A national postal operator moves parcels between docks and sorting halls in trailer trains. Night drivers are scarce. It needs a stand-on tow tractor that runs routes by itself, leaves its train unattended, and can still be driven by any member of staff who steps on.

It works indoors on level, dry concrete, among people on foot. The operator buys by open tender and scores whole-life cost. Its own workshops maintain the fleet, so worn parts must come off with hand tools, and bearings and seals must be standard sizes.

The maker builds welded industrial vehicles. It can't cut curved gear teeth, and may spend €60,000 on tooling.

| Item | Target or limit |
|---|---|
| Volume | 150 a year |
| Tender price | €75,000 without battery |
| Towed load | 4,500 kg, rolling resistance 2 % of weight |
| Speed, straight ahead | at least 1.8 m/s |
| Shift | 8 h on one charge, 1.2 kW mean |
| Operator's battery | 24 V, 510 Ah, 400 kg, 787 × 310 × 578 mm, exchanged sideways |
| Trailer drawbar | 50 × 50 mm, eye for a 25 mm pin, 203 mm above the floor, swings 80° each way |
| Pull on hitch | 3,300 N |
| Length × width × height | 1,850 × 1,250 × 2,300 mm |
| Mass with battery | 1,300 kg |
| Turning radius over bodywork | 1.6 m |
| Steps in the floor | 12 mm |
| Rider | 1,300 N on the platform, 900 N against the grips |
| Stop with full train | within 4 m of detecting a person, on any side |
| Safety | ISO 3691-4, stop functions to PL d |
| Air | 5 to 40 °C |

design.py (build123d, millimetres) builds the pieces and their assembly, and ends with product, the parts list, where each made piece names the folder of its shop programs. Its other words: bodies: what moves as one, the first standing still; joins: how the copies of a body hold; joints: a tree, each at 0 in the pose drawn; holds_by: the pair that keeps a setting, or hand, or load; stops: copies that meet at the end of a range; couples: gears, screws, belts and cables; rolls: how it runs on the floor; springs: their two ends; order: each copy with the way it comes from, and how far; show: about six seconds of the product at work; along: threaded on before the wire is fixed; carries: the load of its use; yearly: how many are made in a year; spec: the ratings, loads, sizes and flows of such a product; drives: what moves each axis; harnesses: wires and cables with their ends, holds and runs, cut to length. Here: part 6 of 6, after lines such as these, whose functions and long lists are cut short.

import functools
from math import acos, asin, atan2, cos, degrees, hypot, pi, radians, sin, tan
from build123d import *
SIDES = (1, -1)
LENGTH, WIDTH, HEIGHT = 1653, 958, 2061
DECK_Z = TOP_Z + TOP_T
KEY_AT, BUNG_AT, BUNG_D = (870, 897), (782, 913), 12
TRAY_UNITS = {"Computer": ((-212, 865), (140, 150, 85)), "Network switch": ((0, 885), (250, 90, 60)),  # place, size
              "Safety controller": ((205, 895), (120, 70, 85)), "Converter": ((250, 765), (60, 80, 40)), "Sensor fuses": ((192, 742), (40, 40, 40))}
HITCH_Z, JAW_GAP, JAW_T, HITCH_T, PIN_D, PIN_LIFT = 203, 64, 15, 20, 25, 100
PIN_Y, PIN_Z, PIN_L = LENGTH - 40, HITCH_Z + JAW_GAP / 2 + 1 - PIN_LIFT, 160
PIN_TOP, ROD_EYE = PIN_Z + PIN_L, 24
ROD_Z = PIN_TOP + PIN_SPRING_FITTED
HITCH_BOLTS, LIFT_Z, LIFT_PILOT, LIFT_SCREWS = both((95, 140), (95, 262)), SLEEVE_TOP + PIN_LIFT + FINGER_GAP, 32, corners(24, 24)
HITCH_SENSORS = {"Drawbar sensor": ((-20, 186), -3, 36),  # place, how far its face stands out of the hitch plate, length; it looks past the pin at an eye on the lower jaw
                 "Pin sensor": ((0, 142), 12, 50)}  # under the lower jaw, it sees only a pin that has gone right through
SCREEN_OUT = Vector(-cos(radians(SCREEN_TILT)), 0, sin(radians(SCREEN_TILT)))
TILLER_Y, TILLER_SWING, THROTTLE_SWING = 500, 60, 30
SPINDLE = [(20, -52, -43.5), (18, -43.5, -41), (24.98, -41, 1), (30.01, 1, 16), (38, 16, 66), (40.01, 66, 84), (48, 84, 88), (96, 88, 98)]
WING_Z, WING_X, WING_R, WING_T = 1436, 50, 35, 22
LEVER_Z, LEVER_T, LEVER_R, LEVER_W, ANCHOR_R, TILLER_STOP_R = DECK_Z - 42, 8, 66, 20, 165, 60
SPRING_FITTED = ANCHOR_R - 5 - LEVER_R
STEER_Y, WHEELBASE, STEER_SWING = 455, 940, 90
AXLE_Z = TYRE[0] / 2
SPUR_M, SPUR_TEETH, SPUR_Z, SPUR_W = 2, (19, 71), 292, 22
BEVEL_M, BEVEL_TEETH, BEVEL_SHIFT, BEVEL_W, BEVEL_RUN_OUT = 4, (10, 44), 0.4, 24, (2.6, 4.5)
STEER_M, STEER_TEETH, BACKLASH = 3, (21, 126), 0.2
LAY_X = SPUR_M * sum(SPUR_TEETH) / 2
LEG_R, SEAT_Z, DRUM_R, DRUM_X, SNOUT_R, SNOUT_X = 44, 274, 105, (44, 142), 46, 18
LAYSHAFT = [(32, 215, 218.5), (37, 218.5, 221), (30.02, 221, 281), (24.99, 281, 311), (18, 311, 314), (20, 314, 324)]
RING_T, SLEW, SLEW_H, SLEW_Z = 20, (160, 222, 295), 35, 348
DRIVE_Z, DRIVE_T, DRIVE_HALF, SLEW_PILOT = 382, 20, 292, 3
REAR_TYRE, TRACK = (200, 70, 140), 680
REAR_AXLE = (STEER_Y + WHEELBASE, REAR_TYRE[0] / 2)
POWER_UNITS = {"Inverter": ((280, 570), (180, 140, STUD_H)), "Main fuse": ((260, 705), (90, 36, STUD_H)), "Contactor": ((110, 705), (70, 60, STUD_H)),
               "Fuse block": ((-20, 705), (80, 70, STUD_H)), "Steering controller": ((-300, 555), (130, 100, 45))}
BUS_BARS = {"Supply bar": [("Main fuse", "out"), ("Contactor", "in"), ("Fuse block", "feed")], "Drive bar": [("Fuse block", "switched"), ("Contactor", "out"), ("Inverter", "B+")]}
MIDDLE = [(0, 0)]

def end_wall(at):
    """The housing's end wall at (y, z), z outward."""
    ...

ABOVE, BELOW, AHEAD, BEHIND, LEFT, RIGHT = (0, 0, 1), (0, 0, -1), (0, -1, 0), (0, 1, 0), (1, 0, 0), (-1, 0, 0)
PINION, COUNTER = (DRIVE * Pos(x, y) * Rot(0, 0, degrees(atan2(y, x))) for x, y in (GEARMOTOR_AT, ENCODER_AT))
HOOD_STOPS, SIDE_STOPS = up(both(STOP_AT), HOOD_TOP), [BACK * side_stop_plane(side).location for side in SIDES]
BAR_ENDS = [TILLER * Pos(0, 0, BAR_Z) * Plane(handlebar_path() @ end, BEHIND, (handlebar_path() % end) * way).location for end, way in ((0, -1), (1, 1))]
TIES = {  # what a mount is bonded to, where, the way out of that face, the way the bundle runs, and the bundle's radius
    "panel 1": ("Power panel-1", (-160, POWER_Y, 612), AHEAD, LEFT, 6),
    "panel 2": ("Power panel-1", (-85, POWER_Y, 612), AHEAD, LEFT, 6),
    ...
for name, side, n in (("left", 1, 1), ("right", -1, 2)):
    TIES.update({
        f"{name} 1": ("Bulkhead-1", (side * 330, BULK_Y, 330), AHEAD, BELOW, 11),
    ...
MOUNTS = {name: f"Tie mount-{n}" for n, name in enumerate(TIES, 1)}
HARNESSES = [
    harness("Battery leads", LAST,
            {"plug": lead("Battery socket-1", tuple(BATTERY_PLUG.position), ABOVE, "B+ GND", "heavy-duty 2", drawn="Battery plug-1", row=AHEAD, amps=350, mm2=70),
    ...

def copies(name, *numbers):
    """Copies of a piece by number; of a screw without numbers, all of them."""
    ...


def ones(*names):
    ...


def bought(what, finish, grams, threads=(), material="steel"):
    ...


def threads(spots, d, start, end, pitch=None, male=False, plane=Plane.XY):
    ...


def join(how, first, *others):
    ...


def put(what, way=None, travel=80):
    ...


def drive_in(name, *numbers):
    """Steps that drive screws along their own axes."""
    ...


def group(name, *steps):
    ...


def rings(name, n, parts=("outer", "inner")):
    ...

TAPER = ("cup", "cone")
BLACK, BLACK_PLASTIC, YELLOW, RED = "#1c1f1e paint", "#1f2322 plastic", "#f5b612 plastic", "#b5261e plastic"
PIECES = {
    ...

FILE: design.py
    "Presence mat": bought("pressure-sensing safety mat 550 x 440, 24 V", "black rubber", 3000, material="rubber NBR"),
    "Horn key": bought("snap-in pad switch 24 V 1 A", YELLOW, 25, material="PA6"),
    "Belly switch": bought("emergency reverse pad switch 24 V 1 A, two NC contacts", RED, 45, material="PA6"),
}
PIECES["Layshaft"]["threads"] = threads(MIDDLE, 20, *LAYSHAFT[-1][1:], 1, True)
PIECES["Tiller spindle"]["threads"] = threads(MIDDLE, 20, *SPINDLE[0][1:], 1, True)

FRAME_WELDS = [  # MAG fillet welds
    *join("weld", "Bulkhead-1", "Side plate-1", "Side plate-2", "Drive web-1", "Drive web-2", "Loom duct-1", "Left cheek-1", "Right cheek-1", "Bay belly-1"),
    *join("weld", "Battery wall-1", "Side plate-1", "Side plate-2", "Rail-1", "Rail-2", "Bay belly-1"),
    *join("weld", "Front plate-1", "Side plate-1", "Side plate-2", "Drive web-1", "Drive web-2", "Nose tab-1", "Nose tab-2"),
    *join("weld", "Rear plate-1", "Side plate-1", "Side plate-2", "Rail-1", "Rail-2"),
    *join("weld", "Loom duct-1", "Duct end-1"),
    *join("weld", "Side plate-1", "Left cheek-1", "Fender-1", "Hood tab-1"), *join("weld", "Side plate-2", "Right cheek-1", "Fender-2", "Hood tab-2"),
    *join("weld", "Corner plate-1", "Side plate-1", "Drive web-1"), *join("weld", "Corner plate-2", "Side plate-2", "Drive web-2"),
    *join("weld", "Rail-1", "Fender-1", "Rear belly-1"), *join("weld", "Rail-2", "Fender-2", "Rear belly-1"),
]
LOCKED = [*join("glue", "Wheel shaft-1", "Shaft bolt-1", *copies("Wheel bolt")), *join("glue", "Traction rotor-1", "Motor pinion screw-1"),
          *join("glue", "Steering output-1", "Steering pinion screw-1"), *join("glue", "Encoder shaft-1", "Encoder pinion screw-1"),
          *join("glue", "Throttle shaft-1", *copies("Wing screw"))]


def rear_wheel_steps(n, out):
    inward = [-v for v in out]
    return [group(f"rear wheel {n}", put(f"Rear hub-{n}"), put(f"Rear tyre-{n}", out), put(rings("Wheel bearing", 2 * n - 1), inward), put(f"Bearing spacer-{n}", out),
                  put(rings("Wheel bearing", 2 * n), out), put(f"Wheel spacer-{2 * n - 1}", out), put(f"Wheel spacer-{2 * n}", inward)),
            put(f"@rear wheel {n}", BELOW, 160), put(f"Rear axle-{n}", inward, 125), *drive_in("Keeper screw", n)]

def cage_steps(n):
    three = range(3 * n - 2, 3 * n + 1)
    return [group(f"corner scanner {n}", put(f"Scanner plate-{n}"), put(f"Corner scanner-{n}", BELOW), *drive_in("Corner scanner screw", *range(4 * n - 3, 4 * n + 1)),
                  put(copies("Long cage post", *three), BELOW, 130), put(f"Guard ring-{n}", BELOW), put(copies("Short cage post", *three), ABOVE)),
            put(f"Scanner cage-{n}", AHEAD), put(f"Cage foot-{n}", AHEAD), *drive_in("Cage foot screw", n), *drive_in("Cage screw", n, n + 2),
            put(f"Cage grommet-{n}", AHEAD, 30), put(f"@corner scanner {n}", AHEAD, 130), *drive_in("Cage tie screw", *three)]


def stick(*bases, travel=40):
    """Steps that bond the tie mounts to these copies."""
    ways = {}
    for name, (base, _, out, _, _) in TIES.items():
        if base in bases:
            ways.setdefault(out, []).append(MOUNTS[name])
    return [put(mounts, out, travel) for out, mounts in ways.items()]


def panel_fitting(parts, nut, place):
    way = place.z_axis.direction
    return [put(parts, way, 45), put(nut, -way, 38)]


ORDER = [
    put("Bulkhead-1"), put("Bay belly-1", BEHIND), put("Battery wall-1", BEHIND), put(copies("Drive web", 1, 2), AHEAD), put("Front plate-1", AHEAD),
    put(copies("Rail", 1, 2), BEHIND), put("Rear belly-1", BELOW), put("Side plate-1", LEFT), put("Side plate-2", RIGHT), put("Rear plate-1", BEHIND),
    put(copies("Fender", 1, 2), ABOVE), put(copies("Corner plate", 1, 2), ABOVE, 140),
    put("Loom duct-1", ABOVE), put("Duct end-1", ABOVE), put(copies("Nose tab", 1, 2), ABOVE), put(ones("Left cheek", "Right cheek"), ABOVE, 600),
    put(copies("Hood tab", 1, 2), ABOVE), *stick(*ones("Left cheek", "Right cheek", "Drive web", "Bay belly", "Rear belly")), *stick("Bulkhead-1", travel=450),
    {"put": [MOUNTS[name] for name in ("rear 1", "rear 2")], "path": [[0, -10, 0], [0, 0, 650]]},
    put(copies("Large grommet", 1, 2, 3, 4), BEHIND, 30), put("Deck grommet-1", ABOVE, 40), put("Window edging-1", BEHIND, 30),
    put("Blanking grommet-1", LEFT), put(["Blanking grommet-2", "Lead edging-1"], RIGHT),
    put(copies("Ballast", 1, 2), BELOW, 220), *drive_in("Ballast bolt"),
    put("Static strap-1", BELOW), *drive_in("Strap screw"), *rear_wheel_steps(1, LEFT), *rear_wheel_steps(2, RIGHT),
    *[{"put": copies(name, 1, 2, 3, 4), "path": [[0, 0, 250], [760, 0, 0]]} for name in ("Battery roller", "Roller shim")], *drive_in("Roller screw"),
    group("drive deck", put("Drive deck-1"), put(copies("Pillar", 1, 2), ABOVE), *drive_in("Pillar bolt"), put(copies("Steering stop pin", 2, 3), BELOW),
          put(ones("Steering encoder", "Encoder shaft"), ABOVE), *drive_in("Encoder screw"), put("Encoder key-1", COUNTER.x_axis.direction, 20),
          put("Encoder pinion-1", BELOW), put("Encoder pinion washer-1", BELOW), *drive_in("Encoder pinion screw")),
    {"put": ["@drive deck"], "path": [[0, 0, 20], [0, -430, 0]]}, *drive_in("Web bolt"),
    group("layshaft", put("Layshaft-1"), put(rings("Layshaft bearing", 1, TAPER), ABOVE, 110), put("Layshaft spacer-1", ABOVE, 110),
          put("Bearing cartridge-1", ABOVE, 110), put(rings("Layshaft bearing", 2, TAPER), ABOVE), put("Spur key-1", LEFT, 20), put("Spur key-2", RIGHT, 20),
          put("Spur wheel-1", ABOVE), put("Lock nut-1", ABOVE)),
    group("drive unit", put("Gear case-1"), put("Shaft seal-1", LEFT, 130), put("Wheel shaft-1", RIGHT, 150), put(rings("Shaft bearing", 1, TAPER), LEFT, 130),
          put("Shaft spacer-1", LEFT, 110), put("Shaft shim-1", LEFT, 110), put("Crown key-1", BEHIND, 20), put("Crown key-2", AHEAD, 20),
          put("Cartridge shim-1", ABOVE), put("@layshaft", ABOVE, 150), *drive_in("Cartridge screw"),
          put("Crown wheel-1", LEFT, 100), put("Shaft shim-2", LEFT), put("Shaft bearing cone-2", LEFT), put("Shaft washer-1", LEFT), *drive_in("Shaft bolt"),
          group("cover", put("Case cover-1"), put("Shaft bearing cup-2", RIGHT, 30), put("Cover seal-1", RIGHT, 20)),  # the cup is pressed in on the bench
          put("@cover", LEFT), *drive_in("Cover screw"), put(copies("Oil plug", 1, 2, 3), LEFT),
          put(ones("Pan dowel", "Diamond pin"), ABOVE), put("Ring gear-1", ABOVE), *drive_in("Pan bolt"),
          put(ones("Nose seal", "Breather", "Steering stop pin"), ABOVE), put(ones("Slewing ring inner", "Slewing ring outer"), ABOVE), *drive_in("Inner race bolt"),
          group("drive wheel", put("Drive hub-1"), put("Drive tyre-1", RIGHT)), put("@drive wheel", RIGHT, 250), *drive_in("Wheel bolt")),
    put("@drive unit", BELOW, 340), *drive_in("Outer race bolt"),
    group("power panel", put("Power panel-1"), *stick("Power panel-1"), put(ones(*POWER_UNITS), AHEAD), *drive_in("Power unit screw"), *stick("Inverter-1"), put(copies("Standoff", *range(1, 7)), AHEAD),
          put("Interface board-1", AHEAD), *drive_in("Board screw"), put(ones(*BUS_BARS), AHEAD), *[put(copies(name, *range(1, 7)), AHEAD) for name in ("Bus washer", "Bus nut")]),
    put("@power panel", AHEAD, 150), *drive_in("Power panel screw"), put("Battery socket-1", RIGHT), *drive_in("Socket screw"), put("Fan-1", ABOVE, 40), *drive_in("Fan screw"),
    group("traction motor", put(ones("Traction stator", "Traction rotor")), put(ones("Motor key", "Brake key"), LEFT, 20), put("Motor pinion-1", BELOW),
          put("Motor pinion washer-1", BELOW), *drive_in("Motor pinion screw"), put(ones("Brake body", "Brake disc"), ABOVE, 100), *drive_in("Brake screw"),
          put(ones("Motor encoder", "Motor encoder hub"), ABOVE), *drive_in("Tacho screw"), *drive_in("Hub grub screw")),
    put("@traction motor", ABOVE, 560), *drive_in("Motor bolt"),
    group("steering motor", put(ones("Steering motor", "Steering output")), put("Steering key-1", RIGHT, 20), put("Steering pinion-1", BELOW),
          put("Steering pinion washer-1", BELOW), *drive_in("Steering pinion screw")),
    put("@steering motor", ABOVE, 100), put(copies("Gearmotor bolt"), ABOVE, 380),
    group("turret", put("Tiller turret-1"), put(rings("Neck bearing", 1), ABOVE), put("Tiller spindle-1", ABOVE, 160), put(rings("Tiller bearing", 1), BELOW)),
    group("top deck", put("Top deck-1"), *stick("Top deck-1"), put(copies("Tiller stop pin", 1, 2), BELOW), put("@turret", ABOVE), *drive_in("Turret screw"),
          put(ones("Angle sensor", "Angle sensor hub"), BELOW), *drive_in("Angle sensor screw"), put("Centring lever-1", BELOW), put("Lock nut-2", BELOW),
          put("Spring post-1", BELOW), put("Centring spring-1", BELOW)),
    put("@top deck", ABOVE), *drive_in("Deck screw"), *drive_in("Pillar screw"), put("Dash cover-1", ABOVE), *drive_in("Dash screw"),
    group("tiller frame", put("Tiller disc-1"), put("Tiller stem-1", ABOVE), put("Stem cap-1", ABOVE), put("Handlebar-1", ABOVE)),
    put("@tiller frame", ABOVE), *drive_in("Tiller bolt"), *[put(f"Grip cap-{n}", end.z_axis.direction, 42) for n, end in enumerate(BAR_ENDS, 1)],
    put("Tiller shroud-1", AHEAD), put("Tiller shroud-2", BEHIND), *drive_in("Shroud screw"),
    group("head", put("Head front-1"), put("Horn key-1", AHEAD), put(ones("Throttle sensor", "Throttle shaft"), BEHIND), *drive_in("Throttle screw"),
          put("Belly switch-1", BEHIND), put("Throttle wing-1", LEFT, 25), put("Throttle wing-2", RIGHT, 25), *drive_in("Wing screw")),
    put("@head", AHEAD), put("Head back-1", BEHIND), *drive_in("Head screw"),
    put("Battery stop-1", AHEAD), *drive_in("Battery stop screw"), put("Duct seal-1", ABOVE),
    put("Computer tray-1", ABOVE), *drive_in("Tray screw"), *drive_in("Tray bolt"), put("Tray edging-1", ABOVE),
    put(ones(*TRAY_UNITS), ABOVE), *drive_in("Tray unit screw"), *stick(*ones(*TRAY_UNITS)),
    group("mast", put("Mast foot-1"), put("Mast-1", ABOVE), put(copies("Mast gusset", 1, 2), BEHIND), put("Mast cap-1", ABOVE),
          put("Screen arm-1", RIGHT), put("Screen plate-1", SCREEN_OUT)),
    put("@mast", ABOVE), *drive_in("Mast bolt"), put("Mast grommet-1", AHEAD), put("Lidar-1", ABOVE), *drive_in("Lidar screw"),
    group("carrier", put("Sensor carrier-1"), put(ones("Mast camera", "Junction box", "Horn", "Speaker"), AHEAD), *drive_in("Fitting screw"), *drive_in("Box screw")),
    put("@carrier", AHEAD), *drive_in("Carrier screw"), put("Lamp bracket-1", AHEAD), *drive_in("Lamp bracket screw"),
    put(["Spot lamp-1", "Spot lens-1", "Spot lens-2"], AHEAD), *drive_in("Lamp bolt"),
    put("Screen-1", SCREEN_OUT), *drive_in("Screen screw"),
    put(copies("Upright", 1, 2), ABOVE, 250), *stick(*copies("Upright", 1, 2)), *drive_in("Upright bolt"),
    {"put": ["Floor plate-1"], "path": [[0, 0, 220], [820, 0, 0]]}, *drive_in("Floor screw"), put("Presence mat-1", ABOVE),
    group("backrest", put("Backrest-1"), *[step for n in (1, 2) for step in panel_fitting([f"Stop switch-{n + 2}", f"Stop button-{n + 2}"], f"Panel nut-{n}", SIDE_STOPS[n - 1])]),
    put("@backrest", AHEAD, 100), put(copies("Backrest washer", 1, 2, 3, 4), AHEAD), *drive_in("Backrest screw"), *cage_steps(1), *cage_steps(2),
    group("back panel", put("Back panel-1"), put("Rear post-1", BEHIND), put("Post cap-1", ABOVE), put("Post grommet-1", AHEAD)),
    put("@back panel", BEHIND), *drive_in("Back panel screw"), put("Small grommet-1", BEHIND), put("Rear camera-1", ABOVE), *drive_in("Rear camera screw"),
    group("pod", put("Camera pod-1"), put("Beacon-1", ABOVE, 45), *drive_in("Beacon screw")), put("@pod", ABOVE), *drive_in("Pod screw"),
    group("hitch", put("Hitch plate-1"), put(["Hitch jaw-1", "Hitch jaw-2", "Hitch shelf-1"], BEHIND), put(ones(*HITCH_SENSORS), AHEAD), put(copies("Sensor nut", 1, 2), AHEAD)),
    put("@hitch", BEHIND), *drive_in("Hitch bolt"),
    group("tail scanner", put("Tail bracket-1"), put("Corner scanner-3", BELOW), *drive_in("Corner scanner screw", 9, 10, 11, 12)), put("@tail scanner", BEHIND, 100), *drive_in("Tail screw"),
    group("hitch lift", put(ones("Hitch actuator", "Actuator rod")), put("Pin sleeve-1", BELOW), put("Hitch dowel-2", LEFT, 35), put("Pin spring-1", BELOW, 180),
          put("Hitch pin-1", BELOW), put("Hitch dowel-1", LEFT, 35)),
    put("@hitch lift", ABOVE, 480), *drive_in("Actuator screw"),
    group("bumper frame", put("Bumper back-1"), put(ones("Bumper shelf", "Bumper rib"), AHEAD), put("Bumper chin-1", BELOW), *stick("Bumper rib-1"),
          put("Toe flap-1", BELOW), put(copies("Flap washer", 1, 2, 3, 4), BEHIND), *drive_in("Flap screw")),
    put("@bumper frame", AHEAD), *drive_in("Bumper bolt"), put("Nose grommet-1", AHEAD, 40),
    group("front sensors", put("Scanner hanger-1"), put(ones("Front scanner", "Bumper camera"), BELOW), *drive_in("Front scanner screw"), *drive_in("Bumper camera screw")),
    put("@front sensors", AHEAD, 230), *drive_in("Hanger screw"), put("Bumper face-1", AHEAD, 340), *drive_in("Face screw"), put("Bumper lid-1", ABOVE), *drive_in("Lid screw"),
    group("hood", put("Hood-1"), *[put([f"Stop base-{n}", f"Stop switch-{n}", f"Stop button-{n}"], ABOVE, 30) for n in (1, 2)], put(copies("Stop nut", 1, 2), BELOW, 30)),
    {"put": ["@hood"], "path": [[0, 0, 62], [0, -300, 0]]}, put("Hood washer-1", LEFT), put("Hood washer-2", RIGHT), *drive_in("Hood screw"), put("Badge-1", AHEAD),
    group("housing", put("Computer housing-1"), *panel_fitting("Key switch-1", "Panel nut-3", end_wall(KEY_AT).location), put("Housing bung-1", end_wall(BUNG_AT).z_dir, 20)),
    put("@housing", ABOVE, 120), *drive_in("Housing screw"),
    put("Battery-1", LEFT, 820), put("Battery plug-1", ABOVE, 45),
    group("left gate", put("Battery gate-1"), put("Gate pad-1", RIGHT)), put("@left gate", LEFT),
    group("right gate", put("Battery gate-2"), put("Gate pad-2", LEFT)), put("@right gate", RIGHT), *drive_in("Gate screw"),
]

STEER_AXIS, TILLER_AXIS = [0, STEER_Y, SLEW_Z], [0, TILLER_Y, DECK_Z]
SPRING_Z = LEVER_Z + LEVER_T / 2

product = {
    "name": "Autonomous tow tractor",
    "yearly": 150,
    "pieces": PIECES,
    "bodies": {
        "frame": ["Bulkhead-1"],
        "drive unit": [*ones("Gear case", "Case cover", "Cover seal", "Shaft seal", "Bearing cartridge", "Cartridge shim", "Ring gear", "Nose seal", "Breather", "Steering stop pin", "Slewing ring inner"),
                       *ones("Pan dowel", "Diamond pin"), *copies("Oil plug", 1, 2, 3), *[copy for name in ("Shaft bearing cup", "Layshaft bearing cup") for copy in copies(name, 1, 2)],
                       *copies("Cartridge screw"), *copies("Cover screw"), *copies("Pan bolt"), *copies("Inner race bolt")],
        "drive wheel": [*ones("Wheel shaft", "Shaft spacer", "Crown wheel", "Shaft washer", "Shaft bolt", "Drive hub", "Drive tyre"),
                        *copies("Shaft bearing cone", 1, 2), *copies("Shaft shim", 1, 2), *copies("Crown key", 1, 2), *copies("Wheel bolt")],
        "layshaft": [*ones("Layshaft", "Layshaft spacer", "Spur wheel", "Lock nut"), *copies("Spur key", 1, 2), *copies("Layshaft bearing cone", 1, 2)],
        "rotor": ones("Traction rotor", "Motor key", "Motor pinion", "Motor pinion washer", "Motor pinion screw", "Brake key", "Brake disc", "Motor encoder hub", "Hub grub screw"),
        "steering pinion": ones("Steering output", "Steering key", "Steering pinion", "Steering pinion washer", "Steering pinion screw"),
        "encoder pinion": ones("Encoder shaft", "Encoder key", "Encoder pinion", "Encoder pinion washer", "Encoder pinion screw"),
        "left wheel": ["Rear hub-1", "Rear tyre-1", *copies("Wheel bearing outer", 1, 2)],
        "right wheel": ["Rear hub-2", "Rear tyre-2", *copies("Wheel bearing outer", 3, 4)],
        "tiller": [*ones("Tiller spindle", "Angle sensor hub", "Centring lever", "Tiller disc", "Tiller stem", "Stem cap", "Handlebar", "Head front", "Head back",
                         "Throttle sensor", "Horn key", "Belly switch", "Tiller bearing inner", "Neck bearing inner"), "Lock nut-2", *copies("Grip cap", 1, 2), *copies("Tiller shroud", 1, 2),
                   *copies("Tiller bolt"), *copies("Shroud screw"), *copies("Throttle screw"), *copies("Head screw")],
        "throttle": ["Throttle shaft-1", *copies("Throttle wing", 1, 2), *copies("Wing screw")],
        "hitch rod": ["Actuator rod-1", "Pin sleeve-1", "Hitch dowel-2"],
        "hitch pin": ones("Hitch pin", "Hitch dowel"),
    },
    "joins": [
        *FRAME_WELDS,
        *join("weld", "Bumper back-1", "Bumper shelf-1", "Bumper rib-1"), *join("weld", "Bumper shelf-1", "Bumper chin-1"),
        *join("weld", "Hitch plate-1", "Hitch jaw-1", "Hitch jaw-2", "Hitch shelf-1"),
        *join("weld", "Mast-1", "Mast foot-1", "Mast cap-1", "Mast gusset-1", "Mast gusset-2", "Screen arm-1"), *join("weld", "Mast foot-1", "Mast gusset-1", "Mast gusset-2"),
        *join("weld", "Rear post-1", "Back panel-1", "Post cap-1"), *join("weld", "Screen arm-1", "Screen plate-1"),
        *join("weld", "Tiller stem-1", "Tiller disc-1", "Stem cap-1"), *join("weld", "Stem cap-1", "Handlebar-1"),
        *join("press", "Rear hub-1", "Rear tyre-1", *copies("Wheel bearing outer", 1, 2)), *join("press", "Rear hub-2", "Rear tyre-2", *copies("Wheel bearing outer", 3, 4)),
        *join("press", "Drive hub-1", "Drive tyre-1"), *join("press", "Wheel shaft-1", *copies("Shaft bearing cone", 1, 2)),
        *join("press", "Gear case-1", "Shaft seal-1", "Shaft bearing cup-1", "Pan dowel-1", "Diamond pin-1"), *join("press", "Case cover-1", "Shaft bearing cup-2"),
        *join("press", "Bearing cartridge-1", *copies("Layshaft bearing cup", 1, 2)), *join("press", "Layshaft-1", *copies("Layshaft bearing cone", 1, 2)),
        *join("press", "Ring gear-1", "Nose seal-1"),  # both lip seals come 0.3 oversize and the dowels m6, but are drawn to their bores
        *join("press", "Traction rotor-1", "Motor pinion-1"), *join("press", "Hitch pin-1", "Hitch dowel-1"), *join("press", "Pin sleeve-1", "Hitch dowel-2"),
        *join("press", "Tiller turret-1", *ones("Tiller bearing outer", "Neck bearing outer")), *join("press", "Tiller spindle-1", *ones("Tiller bearing inner", "Neck bearing inner")),
        *join("glue", "Handlebar-1", *copies("Grip cap", 1, 2)),  # retaining compound
        *join("snap", "Horn key-1", "Head front-1"), *join("snap", "Battery plug-1", "Battery socket-1"),
        *join("glue", "Ring gear-1", "Gear case-1"),  # anaerobic flange sealant, which only keeps the oil in; bolts and dowels hold the joint
        *LOCKED,  # medium threadlocker, which a spanner undoes; every other thread in metal has it too
        *join("glue", "Badge-1", "Hood-1"), *join("glue", "Presence mat-1", "Floor plate-1"),  # adhesive transfer tape
        *join("glue", "Duct seal-1", "Loom duct-1", "Duct end-1"), *[[f"Gate pad-{n}", f"Battery gate-{n}", "glue"] for n in (1, 2)],
        *[[mount, TIES[name][0], "glue"] for name, mount in MOUNTS.items()],
        *join("rests", "Battery-1", *copies("Battery roller", 1, 2, 3, 4)),  # shut in by the bay's walls, the pads of both gates and the stop above it
    ],
    "joints": [
        # the controller's range; the stop pins meet 3 degrees beyond it
        {"name": "steering", "type": "hinge", "on": "frame", "moves": "drive unit", "at": STEER_AXIS, "axis": ABOVE, "range": [-STEER_SWING, STEER_SWING]},
        {"name": "traction", "type": "hinge", "on": "drive unit", "moves": "drive wheel", "at": [0, STEER_Y, AXLE_Z], "axis": LEFT},
        {"name": "layshaft", "type": "hinge", "on": "drive unit", "moves": "layshaft", "at": [LAY_X, STEER_Y, SEAT_Z], "axis": ABOVE},
        # the rotor runs in the stator's bearings on the frame; its turn is counted against the gear case
        {"name": "traction rotor", "type": "hinge", "on": "drive unit", "moves": "rotor", "at": STEER_AXIS, "axis": ABOVE},
        {"name": "steering pinion", "type": "hinge", "on": "frame", "moves": "steering pinion", "at": list((PINION * Pos(0, 0, DRIVE_Z)).position), "axis": ABOVE},
        {"name": "encoder pinion", "type": "hinge", "on": "frame", "moves": "encoder pinion", "at": list((COUNTER * Pos(0, 0, DRIVE_Z)).position), "axis": ABOVE},
        {"name": "left wheel", "type": "hinge", "on": "frame", "moves": "left wheel", "at": [TRACK / 2, *REAR_AXLE], "axis": LEFT},
        {"name": "right wheel", "type": "hinge", "on": "frame", "moves": "right wheel", "at": [-TRACK / 2, *REAR_AXLE], "axis": LEFT},
        {"name": "tiller", "type": "hinge", "on": "frame", "moves": "tiller", "at": TILLER_AXIS, "axis": ABOVE, "range": [-TILLER_SWING, TILLER_SWING]},
        # the thumb holds the wings against the sensor's own spring, which centres them; its stops are inside it too
        {"name": "throttle", "type": "hinge", "on": "tiller", "moves": "throttle", "at": [0, TILLER_Y, WING_Z], "axis": LEFT, "range": [-THROTTLE_SWING, THROTTLE_SWING], "holds_by": "hand"},
        {"name": "hitch", "type": "slide", "on": "frame", "moves": "hitch rod", "at": [0, PIN_Y, LIFT_Z], "axis": ABOVE, "range": [0, PIN_LIFT]},
        {"name": "pin float", "type": "slide", "on": "hitch rod", "moves": "hitch pin", "at": [0, PIN_Y, PIN_TOP], "axis": ABOVE, "range": [0, PIN_LIFT]},
    ],
    "stops": [{"joint": "tiller", "at": side * TILLER_SWING, "between": ["Centring lever-1", f"Tiller stop pin-{n}"]} for n, side in enumerate(SIDES, 1)]
             + [{"joint": "pin float", "at": end, "between": ["Hitch dowel-1", "Pin sleeve-1"]} for end in (0, PIN_LIFT)],
    "couples": [
        {"follows": "layshaft", "drive": "traction", "ratio": -BEVEL_TEETH[1] / BEVEL_TEETH[0], "between": ["Layshaft-1", "Crown wheel-1"]},
        {"follows": "traction rotor", "drive": "layshaft", "ratio": -SPUR_TEETH[1] / SPUR_TEETH[0], "between": ["Motor pinion-1", "Spur wheel-1"]},
        {"follows": "steering pinion", "drive": "steering", "ratio": -STEER_TEETH[1] / STEER_TEETH[0], "between": ["Steering pinion-1", "Ring gear-1"]},
        {"follows": "encoder pinion", "drive": "steering", "ratio": -STEER_TEETH[1] / STEER_TEETH[0], "between": ["Encoder pinion-1", "Ring gear-1"]},
    ],
    "springs": [{"copy": "Centring spring-1", "from": ["tiller", [LEVER_R, TILLER_Y, SPRING_Z]], "to": ["frame", [LEVER_R + SPRING_FITTED, TILLER_Y, SPRING_Z]]},
                {"copy": "Pin spring-1", "from": ["hitch pin", [0, PIN_Y, PIN_TOP]], "to": ["hitch rod", [0, PIN_Y, ROD_Z]]}],
    "drives": [
        # 11.5 Nm rated and 29 Nm peak, through 16.4:1 at 95 %: 1.4 kN and 3.5 kN at the tyre, 2 m/s at 2470 rpm
        # it would tip at 0.26 g, so the safety controller allows 2 m/s up to 10 degrees of steer, 1.4 m/s to 20, 1 m/s to 24, 0.5 m/s beyond, 0.3 m/s in reverse,
        # and above 1 m/s steering at 20 degrees a second. A scanner or stop switch stops it by the motor at 0.7 m/s2 (IEC 60204-1 category 1) before the brake falls.
        # If that ramp or the supply fails, the brake gives 20 Nm at once and its other 25 Nm 0.3 s later, when a tractor in a tight turn already stands
        {"joint": "traction", "by": ones("Traction stator", "Traction rotor"), "rated": 178, "peak": 450, "speed": 905, "brake": True, "with": "steering"},
        # 1.27 Nm through 40 x 6 at 85 %; the peak is the gearbox's limit; in a stop its brake holds 480 Nm against the traction brake's 45
        {"joint": "steering", "by": ones("Steering motor", "Steering output"), "rated": 255, "peak": 480, "speed": 75, "brake": True},
        # the peak is set by the H-bridge's current limit; it has no brake, but its screw locks itself
        {"joint": "hitch", "by": ones("Hitch actuator", "Actuator rod"), "rated": 500, "peak": 600, "speed": 35, "brake": True},
    ],
    "rolls": {"along": AHEAD, "wheels": [["traction", "Drive tyre-1"], ["left wheel", "Rear tyre-1"], ["right wheel", "Rear tyre-2"]], "driven_by": "traction"},
    "harnesses": HARNESSES,
    "order": ORDER,
    "show": [
        {"light": True, "seconds": 0.4},
        {"move": {"hitch": PIN_LIFT}, "seconds": 0.8},
        {"move": {"traction": -160}, "seconds": 1},
        {"move": {"hitch": 0}, "seconds": 0.8},
        {"move": {"traction": 300, "throttle": 25}, "seconds": 1.8},
        {"move": {"steering": 60, "tiller": 40, "throttle": 0}, "seconds": 0.9},
        {"move": {"steering": -60, "tiller": -40}, "seconds": 1.6},
        {"move": {"steering": 0, "tiller": 0}, "seconds": 0.9},
    ],
    "carries": [{"on": ["Floor plate-1"], "newtons": 1300}, {"on": ["Hitch pin-1"], "newtons": 3300, "way": BEHIND}],
    "spec": {"size": [LENGTH, WIDTH, HEIGHT], "grams": 736000 + 400000,
             "volts": 24, "watts": 1200, "run_hours": 8, "mates": [["Screen plate-1", "VESA 75"]],  # the watts are a shift's mean, 4 kW at rated pull
             "loads": [{"joint": "traction", "newton_metres": 740},  # the brake's 45 Nm at the wheel
                       {"joint": "steering", "newton_metres": 480}, {"joint": "tiller", "newton_metres": 100}, {"on": "Hitch pin-1", "newtons": 3300, "way": BEHIND, "at": [0, PIN_Y, HITCH_Z]},
                       {"on": "Handlebar-1", "newtons": 900, "way": AHEAD}]},  # a rider thrown on the bar
}
